I visited a builder of radio-controlled off-road race cars. They want a standard-size brushless digital high-speed servo for steering. Their present one turns too slowly to catch a slide, and its gears strip on hard landings. They would take 2,000 a year.

**What it must do**
- Turn 90° each way from neutral, at 857°/s unloaded on 8.4 V.
- Give 1.67 N m at stall (17 kg cm) and 0.55 N m lasting. The steering link pulls 20 mm from the shaft's axis.
- Have less than 1° of free play at the shaft. Drivers feel more than that on the straights.

**What it connects to**
- The receiver supplies 6.0 to 8.4 V through a three-way JR plug at 2.54 mm pitch, good for 3 A lasting and 5 A in peaks. Lasting draw may be 13 W.
- The car's plate has an opening of 41 x 20.5 mm and four fixing points on 49 x 10 mm. They use rubber grommets that need 4.7 mm holes, open to the ends.
- There is 33 mm of room below the mounting face and 20 mm above it, without the horn. Under the plate, 12 mm is free at one end for the lead.
- Their horns have the 25-tooth, 5.9 mm spline and an M3 screw.

**Where it lives**
- Outdoors, from -10 to 60 °C, in dust and spray from wet grass. They ask for no sealing grade.
- It sits far forward in the car, so they want it under 90 g.

**Money and maker**
- It may cost us 60 euros to make, with any tooling paid off in the first year's 2,000.
- We would build it in our own precision machining and gear-cutting shop. The shop can't grind a hardened bore under 3 mm.

---

## Speed and torque leave one narrow ratio

I choose a bought four-pole motor, 17 mm across and 14.5 mm long, with 3,900 rpm/V, 0.8 ohm and 1.6 A lasting. Its torque constant is 60/(2π x 3,900) = 2.45 mN m/A. The plug allows 5 A in peaks, so the controller limits the current to 4.7 A, which gives 11.5 mN m.

I assume 0.895 efficiency a stage, or 0.64 over four. Stall then needs at least 1.67/(0.0115 x 0.64) = 227:1. Speed allows at most 8.4 x 3,900 x 6/857 = 229:1. I take 9:49, 12:48, 10:35 and 11:33, which make 228.7:1. Lasting torque takes 0.55/(0.00245 x 0.64 x 228.7) = 1.53 A, or 12.9 W at 8.4 V.

## Four stages folded over the motor

The motor stands upright at the end away from the output. Laid along the case, it would take 18.9 mm of length with its shaft instead of 17 mm, and would need a right-angle stage at 32,760 rpm.

Three stages would save a gear. Each would need about 6.1:1, so the output wheel would have some 61 teeth to a pinion's 10. Its tips can reach only about 8.6 mm from the axis inside a 20.2 mm case, so the module would fall to 0.27. At stall the last pinion gets 1.67/(3 x 0.895) = 0.62 N m at a radius of 2.78 mm, or 224 N over 4 mm of face. With 0.5 module, the root stress is roughly three times 224/(4 x 0.5), or 340 MPa. With 0.27 it would be about 620 MPa. Four stages win.

Set out in one row, their centre distances add up to 39.3 mm, more than the 38 mm gear room. So gears 1 and 3 share a centre axis, and gear 2 stands over the motor.

Spur teeth would give no thrust, but helical teeth add 0.33 to 0.60 to the contact ratio of these small pinions. I make wheel and pinion of each compound gear the same hand, so that their thrusts oppose. On gear 3, 83 N at 20° gives 30 N against 31 N from 224 N at 8°.

## Hard gears without small ground bores

The three wheels, their pinions and the output gear are 16MnCr5, turned, hobbed and case-hardened. A hob can't run out beside a larger wheel, so each wheel is pressed on its pinion's spigot. The wheel bores are 3 mm or more and can be ground.

Gears 1 and 3 run on a fixed 2 mm pin. Their bores are under the grinding limit, so they are reamed before hardening, to 2.03 and 2.02 mm. The pin's m6 and the press of the wheels take about 0.01 mm of that play. Gear 3 loads the pin with about 300 N between supports 11.45 mm apart. As a point load this gives 300 x 7.4 x 4.1/11.45 = 795 N mm, or about 1,000 MPa. The pin is therefore a bought dowel of 60 HRC.

Gear 2 can't have such a pin, because the motor pinion lies under it. A hood on the gear deck covers that pinion and carries a turned bronze bush. Pinion 2 has its own ground trunnions, one in the bush and one in a 2 x 6 x 2.5 ball bearing in the cover. Wheel 2 has a hollow hub that reaches down over the hood.

The motor pinion carries only 8.2 N, so it is brass, with a broached bore that fits the flat on the motor's shaft.

## The output shaft and its stops

Output gear, shaft and spline are one piece on two 6 x 10 x 3 ball bearings. The upper one sits in the cover. The lower one sits inside the gear on a post of the deck, which leaves the post's middle free for the position sensor.

At stall the link pulls with 1.67/0.020 = 83.5 N. Bearing centres are 9.35 mm apart and the pull acts 5.85 mm above the upper one, which carries 83.5 x 15.2/9.35 = 136 N. Tooth force, thrust included, can add 85 N. With the horn turned to the other side, the lower one carries 52 + 179 = 231 N. The supplier must confirm 235 N for both. The thinnest shaft section is 5.3 mm across with a 3 mm thread inside, and sees 64 MPa in torsion.

A 2 mm pin in the gear meets two hollowed lugs in the cover at ±95°. Stall puts 1.67/0.0057 = 293 N on it. Over 1.9 mm of contact height, the aluminium sees 77 MPa and yields at about 276 MPa. The pin bends under 293 x 1.35 = 396 N mm, or about 500 MPa, against some 1,400 MPa of strength at 45 HRC.

## A case that takes heat and needs no die

The motor makes 1.53² x 0.8 = 1.9 W under lasting load. Through 1.5 mm of nylon round the motor's 770 mm² of side, this would cost 1.9 x 1.5/(0.00025 x 770) = 15 K, and nylon wouldn't spread the heat. Aluminium loses almost nothing through the wall and spreads it.

Die casting suits such shapes, but I put dies for four pieces at 30,000 euros, which is 15 euros on each servo in the first year. The cost aim decides for milling from 6061. In cover and deck, the seats of bearings, pin and bush are cut in one set-up each and masked for anodising; the motor's seat comes in the deck's second set-up.

The case has a gear cover, gear deck, middle and bottom cover. Four M2 x 30 screws clamp them and hold by 4.05 mm of thread. The wall beside the motor is 1.55 mm, and 1.05 mm behind the grooves. O-rings of 0.6 mm cord are squeezed to 0.5 mm in two joints. The deck's lower seam takes sealant. Smaller rings seal the shaft and the screws.

## Sensing, boards and lead

A bought 5 kilohm potentiometer turns with the output through a slot in the gear. A magnetic sensor would not wear, but I expect it to cost more. Three Hall latches on a round board under the motor time its phases.

The main board lies on corner ledges of the bottom cover, where a silicone pad takes heat from the MOSFETs to the metal. Both boards are etched FR4, with parts placed and reflowed. A 5 A chip fuse sits behind the red wire's pad, because a shorted MOSFET escapes the controller's current limit and may start a fire. The fuse is rated above the 4.7 A peaks; whether it carries them at 100 °C and opens on a short is to be tested. Pad, film, foam spacer and label are die-cut. A moulded NBR grommet holds the three-wire lead. The servo has to enter the car's opening tilted, with the grommet's sleeve first, which is to be tried.

## Building from the deck outwards

The deck is the base. Bush and first shim go in, then gear 1 slides sideways under the hood and the pin is pressed through it. The motor twists into mesh from below and is screwed on, followed by the potentiometer. Lower bearing, gear 2, output gear and gear 3 follow from above.

After greasing come seal, gear cover and middle case. The potentiometer is plugged in with the main board held beside the case; then the board is seated and soldered to the motor. Bottom cover and screws close it. For service, the same four screws free the gear cover, and gear 3, the output gear and gear 2 lift out in that order.

## Check against the brief

- **Travel ±90°:** met; the stops are at ±95°.
- **857°/s:** to be tested. The motor gives 860°/s before friction, so there is hardly any margin. Friction will take more than these 3°/s, so the controller advances the motor's timing at light load; how far is to be tested. If that falls short, the motor needs more rpm/V, and the current limit must rise towards 5 A to keep the stall torque.
- **1.67 N m stall:** to be tested. I calculate 1.68 N m, which rests on the assumed efficiency.
- **0.55 N m lasting within 13 W:** to be tested. At full drive the motor draws 12.9 W and the electronics 0.02 x 8.4 = 0.17 W, which is just over 13 W. Under lasting load the controller therefore cuts the drive until the draw that it measures stays below 13 W, which costs speed but no torque. At the assumed efficiency 95% is enough, for 0.95 x 12.9 + 0.17 = 12.4 W.
- **Supply:** to be tested at 6.0 V, where the unloaded speed falls to about 614°/s. The plug's current is met, with a 4.7 A limit against 5 A and 1.55 A lasting against 3 A.
- **Play under 1°:** to be tested; estimated at 0.6°.
- **Gears that survive hard landings:** to be tested. The steel teeth are case-hardened, but nothing limits a blow from the wheels. A spring-loaded servo saver has to be added between horn and link, unless the teeth are shown to bear the worst landing.
- **Opening, fixings, spline and plug:** met once the servo is seated, with a body of 40.5 x 20.2 mm in 41 x 20.5 mm, open 4.7 mm holes on 49 x 10 mm, 25 teeth on 5.9 mm with an M3 thread, and three ways at 2.54 mm; passing the lead's sleeve through the opening is to be tested.
- **Room:** met below and above the mounting face, with 29.3 of 33 mm over the screw heads and 17.1 of 20 mm. The lead's sleeve takes 8.6 of its 12 mm; whether the lead turns in the rest is to be tested.
- **Under 90 g:** to be tested. I set myself 72 g and the pieces come to about 78 g; to be weighed.
- **-10 to 60 °C, dust and spray:** to be tested. I estimate a 91 °C case under lasting drive in 60 °C air. This leaves out gear friction, 0.36 x (12.9 - 1.9) = 4 W at full drive. At the estimate's (91 - 60)/(1.9 + 0.17) = 15 K a watt, that would make 91 + 4 x 15 = 151 °C, so the controller slows a hot motor until the case stays below the 100 °C that its seals bear. In 60 °C air this leaves (100 - 91)/(4 x 15) = 15% of the speed, too little to catch a slide; whether steering ever heats the case so far is to be tested in the car. Before release the case needs more cooling surface, or the buyer has to say how long such driving lasts. Metal this hot burns fingers, so the label is printed with the hot-surface sign. No sealing grade is claimed.
- **60 euros:** not costed. Milled case, bought motor and potentiometer, and brass motor pinion are chosen for it, but the machine hours for 2,000 a year and the prices of bought parts must be worked out before release.

There are weak spots that stay open. There is no clutch or buffer: the stops bear stall but not a hit at full speed, so the controller slows the shaft before each end, and a hard landing still loads the teeth. Reamed bores may distort in hardening, so they must be gauged after it and the reamer's size corrected.

Four tasks come before the first delivery:

1. Try the fuse hot, with the 4.7 A peaks and with a shorted MOSFET. This holds up the release.
2. Write the controller's program, and measure speed, draw, case temperature and the slowing before the stops with it. Too little speed or too much heat would alter the motor or the case, so the release waits for this too.
3. Ask the buyer for the force of the worst landing and how long hard driving in 60 °C air lasts. Work out the teeth and the cooling for it, and decide on the servo saver before pieces are released.
4. Work out the machine hours and get prices for the bought parts. A cost over 60 euros would alter pieces, so the release waits for this as well.

design.py (build123d, millimetres) builds the pieces and their assembly, and ends with product, the parts list, where each made piece names the folder of its shop programs. Its other words: bodies: what moves as one, the first standing still; joins: how the copies of a body hold; joints: a tree, each at 0 in the pose drawn; stops: copies that meet at the end of a range; couples: gears, screws, belts and cables; cables: drawn only; order: each copy with the way it comes from, and how far; show: about six seconds of the product at work; yearly: how many are made in a year; spec: the ratings, loads, sizes and flows of such a product; drives: what moves each axis. Part 1 of 2:

FILE: design.py
"""Standard-size brushless servo with a four-stage helical gear train in a machined aluminium case."""
import math
from collections import namedtuple

from build123d import *


UP = (Align.CENTER, Align.CENTER, Align.MIN)
DOWN = (Align.CENTER, Align.CENTER, Align.MAX)

# Case, all four pieces. Seats, registers, the post and the threads are masked for anodising, and keep the sizes that they are cut to.
LENGTH, WIDTH, CORNER = 40.5, 20.2, 1
SCREW_INSET = 2.5  # case screws from the side and end faces
SCREW_X, SCREW_Y = LENGTH / 2 - SCREW_INSET, WIDTH / 2 - SCREW_INSET
SEAL_GAP, SEAL_CORD = 0.5, 0.6
LAND_INSET = 0.7  # the land that a case seal is stretched round
REGISTER_PLAY = 0.03  # a side, on the spigots between the case pieces
SLIP = 0.02  # on the diameter of a close sliding fit
LEAD_IN, SEAT_LEAD_IN, SEAM = 0.3, 0.2, 0.15
ROOM_LENGTH, ROOM_WIDTH, ROOM_CORNER, ROOM_RADIUS = 37.2, 17, 4.6, 3.2  # electronics room

# Screws: thread, pitch, length, clearance hole, head diameter and height (ISO 7045)
Screw = namedtuple("Screw", "d pitch length hole head_d head_h")
CASE_SCREW = Screw(2, 0.4, 30, 2.2, 4, 1.6)
SMALL_SCREW = Screw(1.6, 0.35, 3, 1.8, 3.2, 1.3)
SCREW_RING_CORD, SCREW_RING_SEAT_D, SCREW_RING_SEAT_H = 0.5, 3.3, 0.4

# Bottom cover, from its underside
BOTTOM_H, RELIEF, RELIEF_H = 5.25, 5.2, 0.8
BOTTOM_FLOOR, BOTTOM_SEAT, TRAY_CORNER = 1.2, 4.45, 6  # the board lies on the tray's corners

# Middle case, from its seat in the bottom cover
MIDDLE_SPIGOT = BOTTOM_H + SEAL_GAP - BOTTOM_SEAT
MIDDLE_H = MIDDLE_SPIGOT + 15.75
GROOVES, GROOVE_FIRST, GROOVE_PITCH, GROOVE_W, GROOVE_DEPTH = 5, MIDDLE_SPIGOT + 0.75, 3.1, 1, 0.5
BOARD_RECESS, ROOM_END, MOTOR_PLAY, WING_RADIUS = 0.95, 4.5, 0.05, 0.4

# Gear deck, from its seat on the middle case
DECK_H = 2.75
DECK_LAND = DECK_H + SEAL_GAP
DECK_FLOOR, DECK_SPIGOT, LIP_H, LIP_W = 1.9, 1, 1, 0.8
CENTRE_BOSS_D, CENTRE_BOSS_H, SHIM_SEAT_D, SHIM_SEAT_H = 5.2, 3.2, 3.3, 0.1
PIN_FLOOR, PIN_VENT = 1.05, 1.6  # the centre pin is pressed down onto this step
HOOD_D, HOOD_H, PINION_ROOM_D, PINION_ROOM_H = 6.4, 9.2, 4.2, 5.7  # over the motor pinion
WINDOW_Z, WINDOW_H, WHEEL_1_ROOM = 3.2, 2, 8  # wheel 1 reaches in under the hood
POST_SHOULDER_D, POST_SHOULDER_H, POST_H, POST_BORE = 7, 5.2, 8.1, 4.3  # carries the lower bearing
MOTOR_SEAT_D, PILOT_SEAT_H, POT_SEAT_H = 17.2, 1.55, 1.7

# Gear cover, from its seat on the deck
COVER_H, RIM_EDGE = 15, 0.2
PAD_H, PAD_INSET, PAD_CORNER, PAD_EDGE, CHANNEL_X, CHANNEL_W = 0.4, 0.8, 0.6, 0.15, 4.1, 2
BOSS_D, BOSS_H, BOSS_EDGE, BOSS_FOOT, SHAFT_HOLE = 12.2, 1.3, 0.5, 0.5, 6.3
EAR_SPAN, EAR_Z, EAR_T, EAR_CORNER, EAR_FILLET = 56.2, 3.75, 2.5, 1.5, 1
MOUNT_X, MOUNT_Y, MOUNT_D, MOUNT_SLOT = 49, 10, 4.7, 4  # standard servo mounting, for rubber grommets
CAVITY_LENGTH, CAVITY_WIDTH, CAVITY_H, CAVITY_RADIUS = 38, 17.7, 11.3, 1.6
POCKET_H, POCKET_START, POCKET_RADIUS, RIB_W = 14, -3.5, 2.1, 8  # round the bearing rib
LUG_Z, LUG_LENGTH, LUG_Y, CRADLE_D = 8.65, 3.5, 5.2, 2.1  # end stops, each hollowed to the stop pin's round
PIN_SEAT_D, PIN_SEAT_H, REAMER_ROOM_D, REAMER_ROOM_H = 2.01, 2.65, 1.8, 0.55  # the blind seat that slides onto the centre pin
RING_RELIEF = 0.2  # clears a bearing's inner ring
SHAFT_RING_BORE, SHAFT_RING_CORD, SHAFT_RING_SEAT_D, SHAFT_RING_SEAT_H = 5.8, 0.8, 7.3, 1.1  # squeezed by 17%
THREAD_START, THREAD_END, THREAD_HOLE = 2, 6.8, 7.8  # for the case screws
LABEL_X, LABEL_L, LABEL_W, LABEL_R, LABEL_T = 11.9, 10.4, 14.6, 1, 0.2

# Heights above the floor; the servo stands on its four screw heads
BOTTOM_Z = CASE_SCREW.head_h - RELIEF_H
MIDDLE_Z = BOTTOM_Z + BOTTOM_SEAT
DECK_Z = MIDDLE_Z + MIDDLE_H
COVER_Z = DECK_Z + DECK_LAND

# Gear train, 229:1: normal module, teeth, profile shift, helix (+ is right-handed), face width, its share of the backlash, and the modules by which its tips are shortened.
# Wheel and pinion of gear 3 have nearly one lead, so their thrusts nearly cancel and it screws into both meshes at once.
Gear = namedtuple("Gear", "module teeth shift helix face backlash topping", defaults=[0])
FIRST_HELIX, MIDDLE_HELIX, LAST_HELIX, PRESSURE_ANGLE = 15, 20, 8, 20
FAST_BACKLASH, SLOW_BACKLASH = 0.02, 0.01  # with the play of pin and bearings, about 0.6 deg at the output
TOPPING = 0.15  # leaves the pinions' tips over 0.45 modules wide, with a tough core under the case
MOTOR_PINION = Gear(0.3, 9, 0.45, FIRST_HELIX, 2.2, FAST_BACKLASH, TOPPING)
WHEEL_1 = Gear(0.3, 49, -0.45, -FIRST_HELIX, 1.2, FAST_BACKLASH)
PINION_1 = Gear(0.3, 12, 0.4, -MIDDLE_HELIX, 2.25, FAST_BACKLASH, TOPPING)
WHEEL_2 = Gear(0.3, 48, -0.4, MIDDLE_HELIX, 1.5, FAST_BACKLASH)
PINION_2 = Gear(0.4, 10, 0.5, MIDDLE_HELIX, 2.5, SLOW_BACKLASH, TOPPING)
WHEEL_3 = Gear(0.4, 35, -0.5, -MIDDLE_HELIX, 2.2, SLOW_BACKLASH)
PINION_3 = Gear(0.5, 11, 0.45, -LAST_HELIX, 4.8, SLOW_BACKLASH, TOPPING)
OUTPUT_WHEEL = Gear(0.5, 33, -0.45, LAST_HELIX, 4, SLOW_BACKLASH)
BORE_1, BORE_2, BORE_3 = 3, 3.2, 4.5
PRESS_1, PRESS_2, PRESS_3 = 0.012, 0.012, 0.016  # of each wheel on its pinion's spigot; holds three times stall or more
PIN_D, PIN_L, PIN_LEAD, PIN_TAPER, PIN_ROUND = 2, 16, 0.35, 15, 0.16  # centre pin, ISO 8734 m6: it stands still, and gears 1 and 3 run on it
PIN_PLAY_1, PIN_PLAY_3 = 0.03, 0.02  # the pin's m6 and the wheel's press leave 0.01 less; reamed in place of lapped, as no hard bore under 3 can be ground
TRUNNION_D, TRUNNION_L = 1.995, 2.6  # both ends of pinion 2
BUSH_PRESS, BEARING_PRESS = 0.015, 0.012
BOND_GAP = 0.02  # for the retaining compound in the motor pinion
SPIGOT_TAPER = 0.08  # of the lead-in on spigots and the bush
SPIGOT_PROUD = 0.2  # pinion 1 stands so far out under its wheel, and bears on the shim
HUB_D, HUB_H, HUB_ROOM_D, HUB_TOP = 8.6, 6.55, 7, 2.1  # the tall hollow hub of wheel 2
BUSH_D, BUSH_BORE, BUSH_L, FLANGE_D, FLANGE_T = 3.5, 2.03, 2.1, 4.5, 0.4  # its press closes the bore by 0.005
SHIM_D, SHIM_BORE, SHIM_T, FLOAT = 3.2, 2.05, 0.2, 0.05

# Ball bearings: bore, outside, width, outside of the inner ring, inside of the outer ring
Bearing = namedtuple("Bearing", "bore d width inner outer")
MR106 = Bearing(6, 10, 3, 7, 8.8)
MR62 = Bearing(2, 6, 2.5, 3.3, 4.9)

# Output gear, from its underside
OUTPUT_X = -LENGTH / 2 + WIDTH / 2
OUTPUT_HUB_D, OUTPUT_HUB_H, OUTPUT_RELIEF, SHOULDER_D, SHOULDER_H, SHOULDER_FOOT = 11.8, 2.3, 0.3, 6.6, 9.25, 0.5
JOURNAL_D = MR106.bore - 0.01  # g6, on the shaft and on the deck's post, so that the bearings slide on by hand
KEY_W, KEY_L, KEY_H, KEY_GRIP = 2, 6, 2, 0.04  # the potentiometer's plastic flats are pushed into it without play
OUTPUT_H, SPLINE_H, SPLINE_EDGE = 18.9, 4.4, 0.3
SPLINE_D, SPLINE_ROOT, SPLINE_TEETH, SPLINE_LAND = 5.9, 5.4, 25, 0.12  # 25T servo spline: vees of 90 deg
RUN_OUT_D, RUN_OUT_L = 5.3, 0.6  # the spline's broach runs out here, inside the boss
HORN_THREAD, HORN_PITCH, HORN_DEPTH, HORN_HOLE, HORN_MOUTH = 3, 0.5, 6, 8, 3.4  # M3 horn screw, depth
STOP_R, STOP_D, STOP_L, STOP_DEPTH = 5.7, 2, 5, 2.5
TRAVEL, OVERTRAVEL = 90, 5  # the stops lie beyond the controller's range, by more than the potentiometer errs

# Motor, from its front face
MOTOR_D, MOTOR_L, MOTOR_RECESS, MOTOR_SCREWS, MOTOR_THREAD = 17, 14.5, 0.75, 11, 2.6
PILOT_D, PILOT_H, MOTOR_SHAFT_D, MOTOR_SHAFT_L, SHAFT_FLAT = 5, 0.7, 1.2, 4.4, 0.5  # the flat lies so far from the axis
SKIRT_D, SKIRT_H, MAGNET_D, MAGNET_L, AIR_GAP, END_WALL = 15.6, 2.6, 8.5, 9, 0.25, 1.4
SENSOR_MAGNET_D, SENSOR_MAGNET_T = 8, 0.8  # four poles on its face, behind the rear wall and 0.4 over the Hall latches
PHASE_X, PHASE_PITCH, PHASE_D, PHASE_L = 5.4, 2.8, 0.8, 3.9  # terminal pins

# Potentiometer, from its mounting face
POT_W, POT_H, POT_EAR_T, POT_EAR_D, POT_SCREWS = 9.5, 6, 0.8, 3.4, 13
POT_PILOT_D, POT_PILOT_H, POT_SHAFT_D, POT_SHAFT_L, POT_FLATS = 5, 1.5, 4, 11.2, 1.9
TAG_Y, TAG_PITCH, TAG_W, TAG_T, TAG_H = 5.6, 2, 1, 0.3, 3
SOCKET_Y, SOCKET_L, SOCKET_W, SOCKET_H, SOCKET_WALL, SOCKET_FLOOR = -6.1, 5.5, 3.2, 4.2, 0.5, 1.7  # PicoBlade, for its lead
SOCKET_PITCH, SOCKET_ROW, SOCKET_PIN, SOCKET_TAIL, SOCKET_BLADE = 1.25, -0.45, 0.32, 2.3, 2
SENSOR_PLUG_H, SENSOR_KEY_W, BLADE_GRIP = 4, 2.5, 0.04  # its rib enters a slot in one wall of the socket, and its contacts pinch the blades
SENSOR_LOOP_X, SENSOR_BEND = -1, 2.5  # the lead is 35 long, and lies in a loop round the foam pad

# Boards and what lies against them
BOARD_T, BOARD_PLAY, BOARD_START, HALL_D = 0.8, 0.3, -16.8, 16.4
HEADER_X, HEADER_PINS, HEADER_PITCH, HEADER_W, HEADER_H, HEADER_PIN, HEADER_TAIL = -6.2, 6, 1.27, 2.1, 1.5, 0.4, 1.3
PHASE_HOLE, HEADER_HOLE, LEAD_HOLE, SENSOR_HOLE = 1, 0.65, 0.9, 0.55
LEAD_PAD_X, LEAD_PAD_PITCH = -15.4, 2
BRIDGE_X = 9.3  # the three MOSFET pairs
FUSE_X, FUSE_L, FUSE_W, FUSE_H = -12, 3.2, 1.6, 0.8  # under the board, behind the red wire's pad
FOAM_W, FOAM_T, FILM_L, FILM_W, FILM_T, SHEET_R = 8, 11, 8, 13, 0.1, 1  # the foam is a spacer, squeezed by 16%
THERMAL_L, THERMAL_W, THERMAL_T = 7.5, 14.5, 2.5  # squeezed by 13% under the MOSFETs

# Grommet, lead and plug
WIRE_D, SENSOR_WIRE_D = 1.7, 0.7
LEAD_Z = MIDDLE_Z - WIRE_D / 2  # the lead runs straight onto the board's underside
GROMMET_L, GROMMET_ROOT, GROMMET_TIP, GROMMET_R = 8.6, (7, 3.6), (6.5, 3.1), 0.8
NECK_W, NECK_H = 6.4, 3.3  # the notch in the end wall
COLLAR_W, COLLAR_T, COLLAR_LIP = 9, 1.5, 0.7  # catches behind the wall all round
NECK_SQUEEZE, WIRE_GRIP, WIRE_WEB = (0.2, 0.3), 0.15, 0.6  # the neck is larger than its notch, and the bores are tighter than the wires
COLLAR_ROOM, COLLAR_ROOM_H, COLLAR_RADIUS = (4, 11.2), 1.6, 1.1
PLUG_L, PLUG_W, PLUG_T, PLUG_PITCH, PLUG_KEY = 14, 7.9, 2.6, 2.54, 0.6  # JR servo plug
CONTACT_X, CONTACT_W, CONTACT_L, PLUG_MOUTH, LATCH_X, LATCH_L = 2, 1.8, 11, 0.9, 7, 2.5
LOOP_X, LOOP_R, PLUG_X = -84, 11, -72


def pitch_radius(gear):
    return gear.module * gear.teeth / 2 / math.cos(math.radians(gear.helix))


def tip_radius(gear):
    return pitch_radius(gear) + gear.module * (1 + gear.shift - gear.topping)


def root_radius(gear):
    return pitch_radius(gear) + gear.module * (gear.shift - 1.25)


def twist(gear):
    """Degrees that the teeth wind in a millimetre of height."""
    return math.degrees(math.tan(math.radians(gear.helix)) / pitch_radius(gear))


# The axes follow from the gears
CENTRE_X = OUTPUT_X + pitch_radius(OUTPUT_WHEEL) + pitch_radius(PINION_3)
HOOD_X = CENTRE_X + pitch_radius(WHEEL_3) + pitch_radius(PINION_2)
MOTOR_X = CENTRE_X + pitch_radius(WHEEL_1) + pitch_radius(MOTOR_PINION)

# The stack inside, above the floor
MOTOR_Z = DECK_Z + MOTOR_RECESS
MOTOR_PINION_Z = MOTOR_Z + MOTOR_SHAFT_L - MOTOR_PINION.face
SHIM_SEAT = CENTRE_BOSS_H - SHIM_SEAT_H
WHEEL_1_Z = DECK_Z + SHIM_SEAT + SHIM_T + FLOAT + SPIGOT_PROUD
PINION_1_Z = WHEEL_1_Z + WHEEL_1.face
PINION_3_Z = PINION_1_Z + PINION_1.face + SHIM_T + FLOAT
WHEEL_3_Z = PINION_3_Z + PINION_3.face
PINION_2_Z = DECK_Z + HOOD_H + FLANGE_T + FLOAT + HUB_TOP
WHEEL_2_Z = PINION_2_Z - HUB_H
OUTPUT_Z = DECK_Z + POST_SHOULDER_H
CEILING_Z = COVER_Z + CAVITY_H
POT_Z = DECK_Z - DECK_SPIGOT
BOARD_TOP_Z = MIDDLE_Z + BOARD_T
HALL_Z = MOTOR_Z - MOTOR_L - BOARD_T
SENSOR_MAGNET_Z = SKIRT_H - MOTOR_L - AIR_GAP - SENSOR_MAGNET_T  # from the motor's front face

# Hole patterns
CASE_SCREWS = [(x, y) for x in (-SCREW_X, SCREW_X) for y in (-SCREW_Y, SCREW_Y)]
MOUNTS = [(x * MOUNT_X / 2, y * MOUNT_Y / 2) for x in (-1, 1) for y in (-1, 1)]
MOTOR_HOLES = [(0, side * MOTOR_SCREWS / 2) for side in (-1, 1)]
POT_HOLES = [(side * POT_SCREWS / 2, 0) for side in (-1, 1)]
PHASE_PINS = [(PHASE_X, k * PHASE_PITCH) for k in (-1, 0, 1)]
HEADER_SPOTS = [(HEADER_X, (k - (HEADER_PINS - 1) / 2) * HEADER_PITCH) for k in range(HEADER_PINS)]
LEAD_PADS = [(LEAD_PAD_X, k * LEAD_PAD_PITCH) for k in (-1, 0, 1)]
SENSOR_PADS = [(OUTPUT_X + k * SOCKET_PITCH, SOCKET_Y + SOCKET_ROW) for k in (-1, 0, 1)]
CRADLE = Vector(-STOP_R, (CRADLE_D - STOP_D) / 2).rotate(Axis.Z, TRAVEL + OVERTRAVEL)
CRADLES = [(OUTPUT_X + CRADLE.X, side * CRADLE.Y) for side in (-1, 1)]


def about(x, spots):
    """A hole pattern moved onto the axis at x."""
    return [(x + u, v) for u, v in spots]


# Outlines that several pieces share
def case_outline(z=0, inset=0):
    with BuildSketch(Plane.XY.offset(z)) as outline:
        Rectangle(LENGTH, WIDTH)
        chamfer(outline.vertices(), CORNER)
        if inset:
            offset(amount=-inset, kind=Kind.INTERSECTION)
    return outline.sketch


def land_outline(z=0, play=0):
    with BuildSketch(Plane.XY.offset(z)) as outline:
        inset = LAND_INSET - play
        RectangleRounded(LENGTH - 2 * inset, WIDTH - 2 * inset, SCREW_INSET - inset)
    return outline.sketch


def room_outline(z=0, corner=ROOM_CORNER):
    """The room for the board: its corners are cut off to pass the case screws."""
    with BuildSketch(Plane.XY.offset(z)) as outline:
        Rectangle(ROOM_LENGTH, ROOM_WIDTH)
        chamfer(outline.vertices(), corner)
        fillet(outline.vertices(), ROOM_RADIUS)
    return outline.sketch


def sensor_room_outline(z=0):
    """The part of the room that lies under the output."""
    with BuildSketch(Plane.XY.offset(z)) as outline:
        add(room_outline())
        split(bisect_by=Plane.YZ.offset(ROOM_END), keep=Keep.BOTTOM)
        fillet(outline.vertices().group_by(Axis.X)[-1], ROOM_RADIUS)
    return outline.sketch


def passage_outline(z=0):
    """Through the middle case: the sensor room, and the motor bore that opens into it."""
    with BuildSketch(Plane.XY.offset(z)) as outline:
        add(sensor_room_outline())
        with Locations((MOTOR_X, 0)):
            Circle(MOTOR_D / 2 + MOTOR_PLAY)
        fillet(outline.vertices().filter_by_position(Axis.X, ROOM_END - 1, ROOM_END + 1), WING_RADIUS)
    return outline.sketch


def deck_spigot_outline(z=0):
    with BuildSketch(Plane.XY.offset(z)) as outline:
        add(room_outline())
        offset(amount=-REGISTER_PLAY)
        split(bisect_by=Plane.YZ.offset(CENTRE_X - CENTRE_BOSS_D / 2), keep=Keep.BOTTOM)
        fillet(outline.vertices().group_by(Axis.X)[-1], CORNER)
    return outline.sketch


def lips_outline(z=0):
    """Two half rings on the deck, which centre the gear cover."""
    with BuildSketch(Plane.XY.offset(z)) as outline:
        SlotOverall(CAVITY_LENGTH - 2 * REGISTER_PLAY, CAVITY_WIDTH - 2 * REGISTER_PLAY)
        add(deck_pocket_outline(), mode=Mode.SUBTRACT)
        Rectangle(CAVITY_LENGTH - CAVITY_WIDTH, WIDTH, mode=Mode.SUBTRACT)
    return outline.sketch


def deck_pocket_outline(z=0):
    with BuildSketch(Plane.XY.offset(z)) as outline:
        SlotOverall(CAVITY_LENGTH - 2 * (REGISTER_PLAY + LIP_W), CAVITY_WIDTH - 2 * (REGISTER_PLAY + LIP_W))
    return outline.sketch


def post_shoulder_outline(z=0):
    with BuildSketch(Plane.XY.offset(z)) as outline:
        with Locations((OUTPUT_X, 0)):
            Circle(POST_SHOULDER_D / 2)
        split(bisect_by=Plane.YZ.offset(CENTRE_X - WHEEL_1_ROOM), keep=Keep.BOTTOM)
    return outline.sketch


def ears_outline(z=0):
    with BuildSketch(Plane.XY.offset(z)) as outline:
        Rectangle(EAR_SPAN, WIDTH)
        chamfer(outline.vertices(), EAR_CORNER)
    return outline.sketch


def pads_outline(z=0):
    with BuildSketch(Plane.XY.offset(z)) as outline:
        Rectangle(LENGTH - 2 * PAD_INSET, WIDTH - 2 * PAD_INSET)
        chamfer(outline.vertices(), PAD_CORNER)
        with Locations((CHANNEL_X, 0)):
            Rectangle(CHANNEL_W, WIDTH, mode=Mode.SUBTRACT)
    return outline.sketch


def cavity_outline(z=0, lugs=False):
    with BuildSketch(Plane.XY.offset(z)) as outline:
        SlotOverall(CAVITY_LENGTH, CAVITY_WIDTH)
        if lugs:
            with Locations(*[(OUTPUT_X + (STOP_D + LUG_LENGTH) / 2, side * (LUG_Y + WIDTH / 2)) for side in (-1, 1)]):
                Rectangle(LUG_LENGTH, WIDTH, mode=Mode.SUBTRACT)
            offset(amount=-CAVITY_RADIUS)  # in and out again rounds the lugs' roots
            offset(amount=CAVITY_RADIUS)
    return outline.sketch


def pocket_outline(z=0):
    """The horseshoe that is left round the rib with the seats of the centre pin and the small bearing."""
    with BuildSketch(Plane.XY.offset(z)) as outline:
        add(cavity_outline())
        SlotCenterToCenter(2 * HOOD_X, RIB_W, mode=Mode.SUBTRACT)
        split(bisect_by=Plane.YZ.offset(POCKET_START))
        fillet(outline.vertices().group_by(Axis.X)[0], POCKET_RADIUS)
    return outline.sketch


def reliefs_outline(z=0):
    with BuildSketch(Plane.XY.offset(z)) as outline:
        with GridLocations(LENGTH, WIDTH, 2, 2):
            RectangleRounded(2 * RELIEF, 2 * RELIEF, RELIEF - SCREW_INSET)
    return outline.sketch


def board_outline():
    with BuildSketch() as outline:
        add(room_outline())
        offset(amount=-BOARD_PLAY)
        split(bisect_by=Plane.YZ.offset(BOARD_START))
    return outline.sketch


def notch_outline(z=0):
    """The grommet's way through the end wall."""
    with BuildSketch(Plane.XY.offset(z)) as outline:
        with Locations((-LENGTH / 2, 0)):
            Rectangle(LENGTH - ROOM_LENGTH + 2 * COLLAR_T, NECK_W)
    return outline.sketch


def collar_room_outline(z=0):
    with BuildSketch(Plane.XY.offset(z)) as outline:
        with Locations(((COLLAR_ROOM[0] - ROOM_LENGTH) / 2, 0)):
            RectangleRounded(*COLLAR_ROOM, COLLAR_RADIUS)
    return outline.sketch


def lead_outline(x=0):
    """The grommet's bores for the flat lead: three wires and the webs between them."""
    with BuildSketch(Plane.YZ.offset(x)) as outline:
        Rectangle(2 * WIRE_D, WIRE_WEB)
        with GridLocations(WIRE_D, 0, 3, 1):
            Circle((WIRE_D - WIRE_GRIP) / 2)
    return outline.sketch


def spline_outline(z=0):
    """Straight flanks, and a flat of one width on each tip and in each root."""
    pitch, tip, root = 360 / SPLINE_TEETH, SPLINE_D / 2, SPLINE_ROOT / 2
    tooth = [Vector(root, SPLINE_LAND / 2).rotate(Axis.Z, -pitch / 2), Vector(tip, -SPLINE_LAND / 2), Vector(tip, SPLINE_LAND / 2), Vector(root, -SPLINE_LAND / 2).rotate(Axis.Z, pitch / 2)]
    with BuildSketch(Plane.XY.offset(z)) as outline:
        Polygon(*[corner.rotate(Axis.Z, k * pitch) for k in range(SPLINE_TEETH) for corner in tooth], align=None)
    return outline.sketch


def shaft_outline(z=0, play=0):
    """The motor's shaft with its flat."""
    with BuildSketch(Plane.XY.offset(z)) as outline:
        Circle((MOTOR_SHAFT_D + play) / 2)
        split(bisect_by=Plane.YZ.offset(SHAFT_FLAT + play / 2), keep=Keep.BOTTOM)
    return outline.sketch


def sensor_plug_outline(z=0):
    """With the rib that keys it."""
    with BuildSketch(Plane.XY.offset(z)) as outline:
        Rectangle(SOCKET_L - 2 * SOCKET_WALL, SOCKET_W - 2 * SOCKET_WALL)
        Rectangle(SENSOR_KEY_W, SOCKET_W / 2, align=(Align.CENTER, Align.MIN))
    return outline.sketch


def helical_teeth(gear, z=0):
    """An involute gear that stands on z, with a tooth on +X in its lower face."""
    radius, tip, root = pitch_radius(gear), tip_radius(gear), root_radius(gear)
    angle = math.atan(math.tan(math.radians(PRESSURE_ANGLE)) / math.cos(math.radians(gear.helix)))
    base = radius * math.cos(angle)
    thickness = math.pi * radius / gear.teeth + 2 * gear.shift * gear.module * math.tan(angle) - gear.backlash
    foot = max(base, root)

    def flank(r, tooth, side):
        roll = math.acos(min(base / r, 1))
        half = thickness / (2 * radius) + math.tan(angle) - angle - math.tan(roll) + roll
        return Vector(r, 0).rotate(Axis.Z, 360 * tooth / gear.teeth + side * math.degrees(half))

    with BuildSketch(Plane.XY.offset(z)) as section:
        with BuildLine():
            for tooth in range(gear.teeth):
                for side in (-1, 1):
                    ThreePointArc(*[flank(r, tooth, side) for r in (foot, (foot + tip) / 2, tip)])
                    if foot > root:
                        Line(flank(root, tooth, side), flank(foot, tooth, side))
                Line(flank(tip, tooth, -1), flank(tip, tooth, 1))
                Line(flank(root, tooth, 1), flank(root, tooth + 1, -1))
        make_face()
    return Solid.extrude_linear_with_rotation(section.sketch.face(), (0, 0, z), (0, 0, gear.face), twist(gear) * gear.face)


def turned(*points):
    """Half a section in the XZ plane, for a revolve about Z."""
    with BuildSketch(Plane.XZ) as section:
        Polygon(*points, align=None)
    return section.sketch


def round_edges(part, d, z, x=0):
    """The circular edges of diameter d at height z about the axis at x."""
    return [e for e in part.edges().filter_by(GeomType.CIRCLE) if abs(2 * e.radius - d) < 1e-4 and (e.arc_center - Vector(x, 0, z)).length < 1e-4]


def outer_edges(part, z):
    """The outer edges of the flat faces at height z."""
    return [e for f in part.faces().filter_by(Plane.XY).filter_by_position(Axis.Z, z - 1e-4, z + 1e-4) for e in f.outer_wire().edges()]


# The case
def make_gear_cover():
    ear_top, pad_top = EAR_Z + EAR_T, COVER_H + PAD_H
    with BuildPart() as cover:
        extrude(case_outline(), COVER_H)
        chamfer(outer_edges(cover, COVER_H), RIM_EDGE)
        # Ears: a flange all round is blended into the walls, then cut back to the ears' outline
        with Locations((0, 0, EAR_Z)):
            Box(EAR_SPAN, WIDTH + 4 * EAR_FILLET, EAR_T, align=UP)
        fillet(cover.faces().filter_by(Plane.XY).filter_by_position(Axis.Z, ear_top - 0.1, ear_top + 0.1)[0].inner_wires()[0].edges(), EAR_FILLET)
        extrude(ears_outline(), COVER_H, mode=Mode.INTERSECT)
        with BuildSketch(Plane.XY.offset(EAR_Z)):
            with Locations(*MOUNTS):
                Circle(MOUNT_D / 2)
            with GridLocations(EAR_SPAN, MOUNT_Y, 2, 2):
                Rectangle(EAR_SPAN - MOUNT_X, MOUNT_SLOT)
        extrude(amount=EAR_T + EAR_FILLET, mode=Mode.SUBTRACT)
        # Top: two low pads and the output boss
        extrude(pads_outline(COVER_H), PAD_H)
        chamfer(outer_edges(cover, pad_top), PAD_EDGE)
        with Locations((OUTPUT_X, 0, pad_top)):
            Cylinder(BOSS_D / 2, BOSS_H, align=UP)
        fillet(round_edges(cover, BOSS_D, pad_top, OUTPUT_X), BOSS_FOOT)
        fillet(round_edges(cover, BOSS_D, pad_top + BOSS_H, OUTPUT_X), BOSS_EDGE)
        # Gear room, with the two stop lugs
        extrude(cavity_outline(), LUG_Z, mode=Mode.SUBTRACT)
        extrude(cavity_outline(LUG_Z, lugs=True), CAVITY_H - LUG_Z, mode=Mode.SUBTRACT)
        with Locations((0, 0, LUG_Z)), Locations(*CRADLES):
            Cylinder(CRADLE_D / 2, CAVITY_H - LUG_Z, align=UP, mode=Mode.SUBTRACT)
        extrude(pocket_outline(CAVITY_H), POCKET_H - CAVITY_H, mode=Mode.SUBTRACT)
        # Bearing seats and shaft seal
        for x, bearing in ((OUTPUT_X, MR106), (HOOD_X, MR62)):
            with Locations((x, 0, CAVITY_H)):
                Cylinder((bearing.d - BEARING_PRESS) / 2, bearing.width, align=UP, mode=Mode.SUBTRACT)
                Cylinder(bearing.outer / 2, bearing.width + RING_RELIEF, align=UP, mode=Mode.SUBTRACT)
            chamfer(round_edges(cover, bearing.d - BEARING_PRESS, CAVITY_H, x), SEAT_LEAD_IN)
        with Locations((OUTPUT_X, 0, CAVITY_H + MR106.width + RING_RELIEF)):
            Cylinder(SHAFT_RING_SEAT_D / 2, SHAFT_RING_SEAT_H, align=UP, mode=Mode.SUBTRACT)
            Cylinder(SHAFT_HOLE / 2, COVER_H, align=UP, mode=Mode.SUBTRACT)
        # Seat of the centre pin
        with Locations((CENTRE_X, 0, CAVITY_H)):
            Cylinder(PIN_SEAT_D / 2, PIN_SEAT_H, align=UP, mode=Mode.SUBTRACT)
            Cylinder(REAMER_ROOM_D / 2, PIN_SEAT_H + REAMER_ROOM_H, align=UP, mode=Mode.SUBTRACT)
        chamfer(round_edges(cover, PIN_SEAT_D, CAVITY_H, CENTRE_X), SEAT_LEAD_IN)
        # Tapped holes for the case screws
        with Locations(*CASE_SCREWS):
            Cylinder(CASE_SCREW.hole / 2, THREAD_START, align=UP, mode=Mode.SUBTRACT)
            Cylinder(CASE_SCREW.d / 2, THREAD_END, align=UP, mode=Mode.SUBTRACT)
            Cylinder((CASE_SCREW.d - CASE_SCREW.pitch) / 2, THREAD_HOLE, align=UP, mode=Mode.SUBTRACT)
    return cover.part


def make_gear_deck():
    with BuildPart() as deck:
        extrude(case_outline(), DECK_H)
        chamfer(outer_edges(deck, 0), SEAM)
        extrude(land_outline(DECK_H), SEAL_GAP)
        extrude(lips_outline(DECK_LAND), LIP_H)
        chamfer([e for e in outer_edges(deck, DECK_LAND + LIP_H) if e.geom_type == GeomType.CIRCLE and e.radius > (CAVITY_WIDTH - LIP_W) / 2], LEAD_IN)
        extrude(deck_pocket_outline(DECK_FLOOR), DECK_LAND, mode=Mode.SUBTRACT)
        extrude(deck_spigot_outline(-DECK_SPIGOT), DECK_SPIGOT)
        chamfer(outer_edges(deck, -DECK_SPIGOT), LEAD_IN)
        # Post for the lower bearing, with the potentiometer's shaft through it
        extrude(post_shoulder_outline(DECK_FLOOR), POST_SHOULDER_H - DECK_FLOOR)
        with Locations((OUTPUT_X, 0, POST_SHOULDER_H)):
            Cylinder(JOURNAL_D / 2, POST_H - POST_SHOULDER_H, align=UP)
        chamfer(round_edges(deck, JOURNAL_D, POST_H, OUTPUT_X), LEAD_IN)
        with Locations((OUTPUT_X, 0, -DECK_SPIGOT)):
            Cylinder(POST_BORE / 2, POST_H + DECK_SPIGOT, align=UP, mode=Mode.SUBTRACT)
            Cylinder(POT_PILOT_D / 2 + REGISTER_PLAY, POT_SEAT_H, align=UP, mode=Mode.SUBTRACT)
        # Centre boss, with the seats of the pin and of a shim
        with Locations((CENTRE_X, 0, 0)):
            Cylinder(CENTRE_BOSS_D / 2, CENTRE_BOSS_H, align=UP)
        for d, floor in ((PIN_VENT, 0), (PIN_D, PIN_FLOOR), (SHIM_SEAT_D, SHIM_SEAT)):
            with Locations((CENTRE_X, 0, floor)):
                Cylinder(d / 2, CENTRE_BOSS_H, align=UP, mode=Mode.SUBTRACT)
        # Hood, with the seat of the bush and the window for wheel 1
        with Locations((HOOD_X, 0, 0)):
            Cylinder(HOOD_D / 2, HOOD_H, align=UP)
            Cylinder(BUSH_D / 2, HOOD_H, align=UP, mode=Mode.SUBTRACT)
        chamfer(round_edges(deck, BUSH_D, HOOD_H, HOOD_X), SEAT_LEAD_IN)
        with Locations((CENTRE_X + WHEEL_1_ROOM, 0, WINDOW_Z)):
            Box(HOOD_D / 2, HOOD_D, WINDOW_H, align=(Align.MAX, Align.CENTER, Align.MIN), mode=Mode.SUBTRACT)
        # Motor seat
        with Locations((MOTOR_X, 0, 0)):
            Cylinder(MOTOR_SEAT_D / 2, MOTOR_RECESS, align=UP, mode=Mode.SUBTRACT)
            Cylinder((PILOT_D + SLIP) / 2, PILOT_SEAT_H, align=UP, mode=Mode.SUBTRACT)
            Cylinder(PINION_ROOM_D / 2, PINION_ROOM_H, align=UP, mode=Mode.SUBTRACT)
        # Screw holes
        for spots, d in ((CASE_SCREWS, CASE_SCREW.hole), (about(MOTOR_X, MOTOR_HOLES), SMALL_SCREW.hole), (about(OUTPUT_X, POT_HOLES), SMALL_SCREW.d)):
            with Locations(*spots):
                Hole(d / 2, DECK_LAND)
    return deck.part


def make_middle_case():
    with BuildPart() as middle:
        extrude(case_outline(MIDDLE_SPIGOT), MIDDLE_H - MIDDLE_SPIGOT)
        chamfer(outer_edges(middle, MIDDLE_H), SEAM)
        extrude(land_outline(), MIDDLE_SPIGOT)
        chamfer(outer_edges(middle, 0), LEAD_IN)
        for k in range(GROOVES):
            z = GROOVE_FIRST + k * GROOVE_PITCH
            extrude(case_outline(z) - case_outline(z, GROOVE_DEPTH), GROOVE_W, mode=Mode.SUBTRACT)
        extrude(passage_outline(), MIDDLE_H, mode=Mode.SUBTRACT)
        extrude(room_outline(), BOARD_RECESS, mode=Mode.SUBTRACT)
        extrude(notch_outline(), BOTTOM_H - BOTTOM_SEAT, mode=Mode.SUBTRACT)
        extrude(collar_room_outline(), COLLAR_ROOM_H, mode=Mode.SUBTRACT)
        with Locations(*CASE_SCREWS):
            Hole(CASE_SCREW.hole / 2, MIDDLE_H)
    return middle.part


def make_bottom_cover():
    with BuildPart() as bottom:
        extrude(case_outline(), BOTTOM_H)
        chamfer(outer_edges(bottom, 0), RIM_EDGE)
        extrude(reliefs_outline(), RELIEF_H, mode=Mode.SUBTRACT)
        extrude(land_outline(BOTTOM_SEAT, REGISTER_PLAY), BOTTOM_H, mode=Mode.SUBTRACT)
        extrude(room_outline(BOTTOM_FLOOR, TRAY_CORNER), BOTTOM_H, mode=Mode.SUBTRACT)
        extrude(notch_outline(BOTTOM_H - NECK_H), NECK_H, mode=Mode.SUBTRACT)
        extrude(collar_room_outline(BOTTOM_FLOOR), BOTTOM_H, mode=Mode.SUBTRACT)
        with Locations(*CASE_SCREWS):
            Hole(CASE_SCREW.hole / 2, BOTTOM_H)
            Cylinder(SCREW_RING_SEAT_D / 2, RELIEF_H + SCREW_RING_SEAT_H, align=UP, mode=Mode.SUBTRACT)
    return bottom.part


# The gear train
def make_output_gear():
    wheel_top, spline_z = OUTPUT_HUB_H + OUTPUT_WHEEL.face, OUTPUT_H - SPLINE_H
    journal_top = spline_z - RUN_OUT_L
    with BuildPart() as gear:
        # Spline, with its lead-in
        extrude(spline_outline(spline_z), SPLINE_H)
        revolve(turned((SPLINE_D / 2 - SPLINE_EDGE, OUTPUT_H), (SPLINE_D / 2 + SPLINE_EDGE, OUTPUT_H - 2 * SPLINE_EDGE), (SPLINE_D / 2 + SPLINE_EDGE, OUTPUT_H)), Axis.Z, mode=Mode.SUBTRACT)
        # Shoulder, journal and run-out
        revolve(turned((0, wheel_top), (SHOULDER_D / 2, wheel_top), (SHOULDER_D / 2, SHOULDER_H), (JOURNAL_D / 2, SHOULDER_H), (JOURNAL_D / 2, journal_top),
                       (RUN_OUT_D / 2, journal_top), (RUN_OUT_D / 2, spline_z), (0, spline_z)), Axis.Z)
        chamfer(round_edges(gear, JOURNAL_D, journal_top), SEAT_LEAD_IN)
        with Locations((0, 0, OUTPUT_H)):
            CounterSinkHole(HORN_THREAD / 2, HORN_MOUTH / 2, HORN_DEPTH, 90)
            Hole((HORN_THREAD - HORN_PITCH) / 2, HORN_HOLE)
        add(helical_teeth(OUTPUT_WHEEL, OUTPUT_HUB_H))
        fillet(round_edges(gear, SHOULDER_D, wheel_top), SHOULDER_FOOT)
        Cylinder(OUTPUT_HUB_D / 2, OUTPUT_HUB_H, align=UP)
        # Seat of the lower bearing, and the slot that turns the potentiometer
        Cylinder(MR106.d / 2, MR106.width, align=UP, mode=Mode.SUBTRACT)
        chamfer(round_edges(gear, MR106.d, 0), SEAT_LEAD_IN)
        Cylinder(MR106.outer / 2, MR106.width + OUTPUT_RELIEF, align=UP, mode=Mode.SUBTRACT)
        with BuildSketch(Plane.XY.offset(MR106.width + OUTPUT_RELIEF)):
            SlotOverall(KEY_L, KEY_W)
        extrude(amount=KEY_H, mode=Mode.SUBTRACT)
        with Locations((-STOP_R, 0, wheel_top)):
            Hole(STOP_D / 2, STOP_DEPTH)
    return gear.part


def plain_wheel(gear, bore, mouth):
    """Its bore is chamfered at the height mouth, where the shaft enters."""
    with BuildPart() as wheel:
        add(helical_teeth(gear))
        Hole(bore / 2, gear.face)
        chamfer(round_edges(wheel, bore, mouth), SEAM)
    return wheel.part


def spigot_pinion(gear, seat, spigot, bore):
    """A pinion whose teeth stand on z = 0; the spigot for its wheel lies above them, or below if its length is negative."""
    start, way, r = gear.face * (spigot > 0), math.copysign(1, spigot), seat / 2
    with BuildPart() as pinion:
        add(helical_teeth(gear))
        revolve(turned((0, start), (r, start), (r, start + spigot - way * LEAD_IN), (r - SPIGOT_TAPER, start + spigot), (0, start + spigot)), Axis.Z)
        Hole(bore / 2, gear.face + abs(spigot))
        chamfer(round_edges(pinion, bore, gear.face - start), SEAT_LEAD_IN)
    return pinion.part


def make_wheel_1():
    return plain_wheel(WHEEL_1, BORE_1, WHEEL_1.face)


def make_wheel_2():
    with BuildPart() as wheel:
        add(helical_teeth(WHEEL_2))
        Cylinder(HUB_D / 2, HUB_H, align=UP)
        chamfer(round_edges(wheel, HUB_D, HUB_H), LEAD_IN)
        Cylinder(HUB_ROOM_D / 2, HUB_H - HUB_TOP, align=UP, mode=Mode.SUBTRACT)
        Hole(BORE_2 / 2, HUB_H)
        chamfer(round_edges(wheel, BORE_2, HUB_H), SEAM)
    return wheel.part


def make_wheel_3():
    return plain_wheel(WHEEL_3, BORE_3, 0)


def make_pinion_1():
    return spigot_pinion(PINION_1, BORE_1 + PRESS_1, -WHEEL_1.face - SPIGOT_PROUD, PIN_D + PIN_PLAY_1)


def make_pinion_2():
    """Cut on its own shaft: the spigot for wheel 2 lies under the teeth, and each end is a trunnion."""
    r, low, high = (BORE_2 + PRESS_2) / 2, -HUB_TOP - TRUNNION_L, PINION_2.face + TRUNNION_L
    with BuildPart() as pinion:
        add(helical_teeth(PINION_2))
        revolve(turned((0, 0), (r, 0), (r, LEAD_IN - HUB_TOP), (r - SPIGOT_TAPER, -HUB_TOP), (0, -HUB_TOP)), Axis.Z)
        with Locations((0, 0, low)):
            Cylinder(TRUNNION_D / 2, high - low, align=UP)
        chamfer(round_edges(pinion, TRUNNION_D, low) + round_edges(pinion, TRUNNION_D, high), LEAD_IN)
    return pinion.part


def make_pinion_3():
    return spigot_pinion(PINION_3, BORE_3 + PRESS_3, WHEEL_3.face, PIN_D + PIN_PLAY_3)


def make_motor_pinion():
    """It slides onto the shaft as far as the end of the flat, which turns it."""
    mouth = (MOTOR_SHAFT_D + BOND_GAP) / 2 + SEAM
    with BuildPart() as pinion:
        add(helical_teeth(MOTOR_PINION))
        extrude(shaft_outline(play=BOND_GAP), MOTOR_PINION.face, mode=Mode.SUBTRACT)
        Cone(mouth, 0, mouth, align=UP, mode=Mode.SUBTRACT)
    return pinion.part


def make_bush():
    bore, r = BUSH_BORE / 2, (BUSH_D + BUSH_PRESS) / 2
    with BuildPart() as bush:
        revolve(turned((bore, -BUSH_L), (r - SPIGOT_TAPER, -BUSH_L), (r, LEAD_IN - BUSH_L), (r, 0), (FLANGE_D / 2, 0), (FLANGE_D / 2, FLANGE_T), (bore, FLANGE_T)), Axis.Z)
    return bush.part


# Boards
def make_main_board():
    """Its component side is +Z, and faces the bottom cover once it is fitted."""
    with BuildPart() as board:
        extrude(board_outline(), BOARD_T)
        for spots, d in ((about(MOTOR_X, PHASE_PINS), PHASE_HOLE), (about(MOTOR_X, HEADER_SPOTS), HEADER_HOLE), (LEAD_PADS, LEAD_HOLE), (SENSOR_PADS, SENSOR_HOLE)):
            with Locations(*[(x, -y) for x, y in spots]):
                Hole(d / 2, BOARD_T)
    return board.part


def make_hall_board():
    with BuildPart() as board:
        Cylinder(HALL_D / 2, BOARD_T, align=UP)
        for spots, d in ((PHASE_PINS, PHASE_HOLE), (HEADER_SPOTS, HEADER_HOLE)):
            with Locations(*spots):
                Hole(d / 2, BOARD_T)
    return board.part


# Soft pieces
def make_grommet():
    """Its shoulder bears on the case at x = 0; the sleeve points to -X."""
    wall = (LENGTH - ROOM_LENGTH) / 2
    with BuildPart() as grommet:
        for x, size in ((0, GROMMET_ROOT), (-GROMMET_L, GROMMET_TIP)):
            with BuildSketch(Plane.YZ.offset(x)):
                RectangleRounded(*size, GROMMET_R)
        loft()
        with BuildSketch(Plane.YZ):
            Rectangle(NECK_W + NECK_SQUEEZE[0], NECK_H + NECK_SQUEEZE[1])
        extrude(amount=wall)
        with BuildSketch(Plane.YZ.offset(wall)):
            RectangleRounded(COLLAR_W, NECK_H + 2 * COLLAR_LIP, GROMMET_R)
        extrude(amount=COLLAR_T)
        extrude(lead_outline(), GROMMET_L, both=True, mode=Mode.SUBTRACT)
    return grommet.part


def cut_sheet(length, width, thickness, radius=SHEET_R):
    with BuildPart() as sheet:
        with BuildSketch():
            RectangleRounded(length, width, radius)
        extrude(amount=thickness)
    return sheet.part


def make_label():
    """Printed with the hot-surface sign, which is not drawn."""
    return cut_sheet(LABEL_L, LABEL_W, LABEL_T, LABEL_R)


def make_foam_pad():
    return cut_sheet(FOAM_W, FOAM_W, FOAM_T)


def make_insulating_film():
    return cut_sheet(FILM_L, FILM_W, FILM_T)


def make_thermal_pad():
    return cut_sheet(THERMAL_L, THERMAL_W, THERMAL_T)


# Bought parts
def make_motor_stator():
    with BuildPart() as stator:
        Cylinder(MOTOR_D / 2, MOTOR_L, align=DOWN)
        chamfer(round_edges(stator, MOTOR_D, 0), LEAD_IN)
        Cylinder(PILOT_D / 2, PILOT_H, align=UP)
        with Locations((0, 0, -MOTOR_L)):
            Cylinder(SKIRT_D / 2, SKIRT_H, align=UP, mode=Mode.SUBTRACT)
        with Locations((0, 0, -END_WALL)):
            Cylinder(MAGNET_D / 2 + AIR_GAP, MAGNET_L + 2 * AIR_GAP, align=DOWN, mode=Mode.SUBTRACT)
        with Locations((0, 0, PILOT_H)):
            Hole((MOTOR_SHAFT_D + SLIP) / 2, MOTOR_L + PILOT_H)
        with Locations(*MOTOR_HOLES):
            Hole(SMALL_SCREW.d / 2, MOTOR_THREAD)
        with Locations((0, 0, SKIRT_H - MOTOR_L)), Locations(*PHASE_PINS):
            Cylinder(PHASE_D / 2, SKIRT_H + PHASE_L, align=DOWN)
    return stator.part


def make_motor_rotor():
    flat_z = MOTOR_SHAFT_L - MOTOR_PINION.face + SEAM
    with BuildPart() as rotor:
        with Locations((0, 0, SENSOR_MAGNET_Z)):
            Cylinder(MOTOR_SHAFT_D / 2, flat_z - SENSOR_MAGNET_Z, align=UP)
        extrude(shaft_outline(flat_z), MOTOR_SHAFT_L - flat_z)
        with Locations((0, 0, -END_WALL - AIR_GAP)):
            Cylinder(MAGNET_D / 2, MAGNET_L, align=DOWN)
    return rotor.part


def make_motor_sensor_magnet():
    """The motor's maker bonds it to the shaft with its poles in line with the rotor's."""
    with BuildPart() as magnet:
        Cylinder(SENSOR_MAGNET_D / 2, SENSOR_MAGNET_T, align=UP)
        Hole(MOTOR_SHAFT_D / 2, SENSOR_MAGNET_T)
    return magnet.part


def make_potentiometer_body():
    with BuildPart() as body:
        with BuildSketch():
            RectangleRounded(POT_W, POT_W, CORNER)
        extrude(amount=-POT_H)
        with BuildSketch():
            SlotCenterToCenter(POT_SCREWS, POT_EAR_D)
            with Locations(*POT_HOLES):
                Circle(SMALL_SCREW.hole / 2, mode=Mode.SUBTRACT)
        extrude(amount=-POT_EAR_T)
        Cylinder(POT_PILOT_D / 2, POT_PILOT_H, align=UP)
        with Locations((0, 0, POT_PILOT_H)):
            Hole((POT_SHAFT_D + SLIP) / 2, POT_PILOT_H + POT_H / 2)
        # Three solder tags: out of the side, then down
        with Locations((0, 0, -POT_H / 2)), GridLocations(TAG_PITCH, 0, 3, 1):
            Box(TAG_W, TAG_Y, TAG_T, align=(Align.CENTER, Align.MIN, Align.MAX))
            with Locations((0, TAG_Y, 0)):
                Box(TAG_W, TAG_T, TAG_H, align=DOWN)
    return body.part


def make_potentiometer_shaft():
    with BuildPart() as shaft:
        with Locations((0, 0, -POT_H / 2)):
            Cylinder(POT_SHAFT_D / 2, POT_H / 2 + POT_SHAFT_L, align=UP)
        with Locations((0, 0, POT_SHAFT_L)), GridLocations(0, KEY_W + KEY_GRIP + POT_SHAFT_D, 1, 2):
            Box(POT_SHAFT_D, POT_SHAFT_D, POT_FLATS, align=DOWN, mode=Mode.SUBTRACT)
        chamfer(outer_edges(shaft, POT_SHAFT_L), LEAD_IN)
    return shaft.part


def make_potentiometer_socket():
    with BuildPart() as socket:
        Box(SOCKET_L, SOCKET_W, SOCKET_H, align=UP)
        extrude(sensor_plug_outline(SOCKET_FLOOR), SOCKET_H, mode=Mode.SUBTRACT)
        with Locations((0, SOCKET_ROW, -SOCKET_TAIL)), GridLocations(SOCKET_PITCH, 0, 3, 1):
            Box(SOCKET_PIN, SOCKET_PIN, SOCKET_TAIL + SOCKET_FLOOR + SOCKET_BLADE, align=UP)
    return socket.part


def make_potentiometer_plug():
    with BuildPart() as plug:
        extrude(sensor_plug_outline(), SENSOR_PLUG_H)
        chamfer(outer_edges(plug, 0), SEAT_LEAD_IN)
        with Locations((0, 0, SENSOR_PLUG_H)):
            Box(SOCKET_L, SOCKET_W, SOCKET_WALL, align=DOWN)
        with Locations((0, SOCKET_ROW, 0)), GridLocations(SOCKET_PITCH, 0, 3, 1):
            Box(SOCKET_PIN - BLADE_GRIP, SOCKET_PIN - BLADE_GRIP, SOCKET_BLADE, align=UP, mode=Mode.SUBTRACT)
    return plug.part


def inner_ring(bearing):
    with BuildPart() as ring:
        Cylinder(bearing.inner / 2, bearing.width, align=UP)
        Hole(bearing.bore / 2, bearing.width)
    return ring.part


def outer_ring(bearing):
    """With the balls and both shields, which lie a little below its faces."""
    with BuildPart() as ring:
        Cylinder(bearing.d / 2, bearing.width, align=UP)
        chamfer(ring.edges().filter_by(GeomType.CIRCLE), 2 * FLOAT)
        with Locations((0, 0, 0), (0, 0, bearing.width)):
            Cylinder(bearing.outer / 2, 2 * RING_RELIEF, mode=Mode.SUBTRACT)
        Hole((bearing.inner + SLIP) / 2, bearing.width)
    return ring.part


def make_stop_pin():
    with BuildPart() as pin:
        Cylinder(STOP_D / 2, STOP_L, align=UP)
        chamfer(pin.edges().filter_by(GeomType.CIRCLE), SEAT_LEAD_IN)
    return pin.part


def make_centre_pin():
    with BuildPart() as pin:
        revolve(turned((0, 0), (PIN_D / 2 - PIN_LEAD * math.tan(math.radians(PIN_TAPER)), 0), (PIN_D / 2, PIN_LEAD), (PIN_D / 2, PIN_L), (0, PIN_L)), Axis.Z)
        fillet(round_edges(pin, PIN_D, PIN_L), PIN_ROUND)
    return pin.part


def make_thrust_shim():
    with BuildPart() as shim:
        Cylinder(SHIM_D / 2, SHIM_T, align=UP)
        Hole(SHIM_BORE / 2, SHIM_T)
    return shim.part


def pan_screw(screw):
    with BuildPart() as pan:
        Cylinder(screw.head_d / 2, screw.head_h, align=UP)
        fillet(round_edges(pan, screw.head_d, screw.head_h), screw.head_h * 0.55)
        Cylinder(screw.d / 2, screw.length, align=DOWN)
        chamfer(round_edges(pan, screw.d, -screw.length), screw.pitch * 0.6)
        with Locations((0, 0, screw.head_h)), PolarLocations(0, 2, angular_range=180):
            Box(screw.d, screw.d / 4, screw.head_h * 0.6, align=DOWN, mode=Mode.SUBTRACT)
    return pan.part


def o_ring(bore, cord):
    with BuildPart() as ring:
        Torus((bore + cord) / 2, cord / 2)
    return ring.part


def make_case_seal():
    """An O-ring as it sits, stretched round the land."""
    path = land_outline(0, SEAL_CORD / 2).wire()
    with BuildPart() as seal:
        with BuildSketch(Plane(path @ 0, z_dir=path % 0)):
            Circle(SEAL_CORD / 2)
        sweep(path=path)
    return seal.part


def make_board_header():
    with BuildPart() as header:
        Box(HEADER_W, HEADER_PINS * HEADER_PITCH, HEADER_H, align=UP)
        with Locations((0, 0, HEADER_H / 2)), GridLocations(0, HEADER_PITCH, 1, HEADER_PINS):
            Box(HEADER_PIN, HEADER_PIN, HEADER_H + 2 * HEADER_TAIL)
    return header.part


def make_fuse():
    with BuildPart() as fuse:
        Box(FUSE_L, FUSE_W, FUSE_H, align=UP)
    return fuse.part


def make_plug():
    """The wires enter at x = 0."""
    with BuildPart() as plug:
        Box(PLUG_L, PLUG_W, PLUG_T, align=(Align.MIN, Align.CENTER, Align.CENTER))
        chamfer(plug.edges().filter_by(Axis.X).group_by(Axis.Z)[0], PLUG_KEY)
        with GridLocations(0, PLUG_PITCH, 1, 3):
            Box(CONTACT_L + CONTACT_X, CONTACT_W, CONTACT_W, align=(Align.MIN, Align.CENTER, Align.CENTER), mode=Mode.SUBTRACT)
            Box(2 * PLUG_L, PLUG_MOUTH, PLUG_MOUTH, mode=Mode.SUBTRACT)
            with Locations((LATCH_X, 0, 0)):
                Box(LATCH_L, CONTACT_W, PLUG_T, align=UP, mode=Mode.SUBTRACT)
    return plug.part


def make_plug_contact():
    with BuildPart() as contact:
        Box(CONTACT_L, CONTACT_W, CONTACT_W, align=(Align.MIN, Align.CENTER, Align.CENTER))
        with Locations((CONTACT_L, 0, 0)):
            Box(CONTACT_L, PLUG_MOUTH * 0.7, PLUG_MOUTH * 0.7, mode=Mode.SUBTRACT)
    return contact.part

def at(x, z, y=0, turn=0):
    return Location((x, y, z), (0, 0, turn))


def flipped(x, z, y=0):
    return Location((x, y, z), (180, 0, 0))


def meshing(pinion, x, z, wheel, wheel_x, wheel_z):
    """The place of a pinion, turned until a gap of it takes the tooth of its wheel."""
    toward = 0 if x > wheel_x else 180
    tooth = twist(wheel) * (z - wheel_z) - toward
    return at(x, z, turn=toward + 180 + (180 - tooth * wheel.teeth) / pinion.teeth)


LEAD_WAY = [(-37, -1.6, 4.5), (-46, -1.7, 4.5), (-56, -2.2, 3.7), (-65, -3, 2.8)]
LOOP_Y = LEAD_WAY[-1][1] - 1
PLUG_Y = LOOP_Y - 2 * LOOP_R

if __name__ == "__main__":
    case_screw, small_screw, shim = pan_screw(CASE_SCREW), pan_screw(SMALL_SCREW), make_thrust_shim()
    case_seal, screw_ring, contact = make_case_seal(), o_ring(CASE_SCREW.d, SCREW_RING_CORD), make_plug_contact()
    big_inner, big_outer = inner_ring(MR106), outer_ring(MR106)
    motor_pinion_place = meshing(MOTOR_PINION, MOTOR_X, MOTOR_PINION_Z, WHEEL_1, CENTRE_X, WHEEL_1_Z)
    rotor_place = motor_pinion_place * at(0, MOTOR_Z - MOTOR_PINION_Z)
    assembly = Compound(children=[
        at(0, DECK_Z) * make_gear_deck(),  # Gear deck-1
        at(0, COVER_Z) * make_gear_cover(),  # Gear cover-1
        at(0, MIDDLE_Z) * make_middle_case(),  # Middle case-1
        at(0, BOTTOM_Z) * make_bottom_cover(),  # Bottom cover-1
        at(LABEL_X, COVER_Z + COVER_H + PAD_H) * make_label(),  # Label-1
        *[at(0, z + SEAL_GAP / 2) * case_seal for z in (DECK_Z + DECK_H, BOTTOM_Z + BOTTOM_H)],  # Case O-ring
        *[flipped(x, BOTTOM_Z + RELIEF_H, y) * case_screw for x, y in CASE_SCREWS],  # Case screw
        *[at(x, BOTTOM_Z + RELIEF_H + SCREW_RING_SEAT_H / 2, y) * screw_ring for x, y in CASE_SCREWS],  # Screw O-ring
        at(OUTPUT_X, OUTPUT_Z) * make_output_gear(),  # Output gear-1
        at(OUTPUT_X - STOP_R, OUTPUT_Z + OUTPUT_HUB_H + OUTPUT_WHEEL.face - STOP_DEPTH) * make_stop_pin(),  # Stop pin-1
        *[at(OUTPUT_X, z) * big_inner for z in (OUTPUT_Z, CEILING_Z)],  # Output bearing inner ring
        *[at(OUTPUT_X, z) * big_outer for z in (OUTPUT_Z, CEILING_Z)],  # Output bearing outer ring
        at(OUTPUT_X, CEILING_Z + MR106.width + RING_RELIEF + SHAFT_RING_SEAT_H / 2) * o_ring(SHAFT_RING_BORE, SHAFT_RING_CORD),  # Shaft O-ring-1
        meshing(PINION_3, CENTRE_X, PINION_3_Z, OUTPUT_WHEEL, OUTPUT_X, OUTPUT_Z + OUTPUT_HUB_H) * make_pinion_3(),  # Pinion 3-1
        at(CENTRE_X, WHEEL_3_Z) * make_wheel_3(),  # Wheel 3-1
        at(CENTRE_X, DECK_Z + PIN_FLOOR) * make_centre_pin(),  # Centre pin-1
        meshing(PINION_2, HOOD_X, PINION_2_Z, WHEEL_3, CENTRE_X, WHEEL_3_Z) * make_pinion_2(),  # Pinion 2-1
        at(HOOD_X, WHEEL_2_Z) * make_wheel_2(),  # Wheel 2-1
        meshing(PINION_1, CENTRE_X, PINION_1_Z, WHEEL_2, HOOD_X, WHEEL_2_Z) * make_pinion_1(),  # Pinion 1-1
        at(CENTRE_X, WHEEL_1_Z) * make_wheel_1(),  # Wheel 1-1
        motor_pinion_place * make_motor_pinion(),  # Motor pinion-1
        at(HOOD_X, DECK_Z + HOOD_H) * make_bush(),  # Bush-1
        at(HOOD_X, CEILING_Z) * inner_ring(MR62),  # Pin bearing inner ring-1
        at(HOOD_X, CEILING_Z) * outer_ring(MR62),  # Pin bearing outer ring-1
        *[at(CENTRE_X, z) * shim for z in (DECK_Z + SHIM_SEAT, PINION_1_Z + PINION_1.face, WHEEL_3_Z + WHEEL_3.face)],  # Thrust shim
        at(HOOD_X, PINION_2_Z + PINION_2.face) * shim,  # Thrust shim-4
        at(MOTOR_X, MOTOR_Z) * make_motor_stator(),  # Motor stator-1
        rotor_place * make_motor_rotor(),  # Motor rotor-1
        rotor_place * at(0, SENSOR_MAGNET_Z) * make_motor_sensor_magnet(),  # Motor sensor magnet-1
        *[at(x, DECK_Z + DECK_FLOOR, y) * small_screw for x, y in about(MOTOR_X, MOTOR_HOLES)],  # Motor screw, thread lock
        at(OUTPUT_X, POT_Z) * make_potentiometer_body(),  # Potentiometer body-1
        at(OUTPUT_X, POT_Z) * make_potentiometer_shaft(),  # Potentiometer shaft-1
        *[flipped(x, POT_Z - POT_EAR_T, y) * small_screw for x, y in about(OUTPUT_X, POT_HOLES)],  # Potentiometer screw, thread lock
        at(OUTPUT_X, BOARD_TOP_Z, SOCKET_Y) * make_potentiometer_socket(),  # Potentiometer socket-1
        at(OUTPUT_X, BOARD_TOP_Z + SOCKET_FLOOR, SOCKET_Y) * make_potentiometer_plug(),  # Potentiometer plug-1
        at(MOTOR_X, HALL_Z) * make_hall_board(),  # Hall board-1
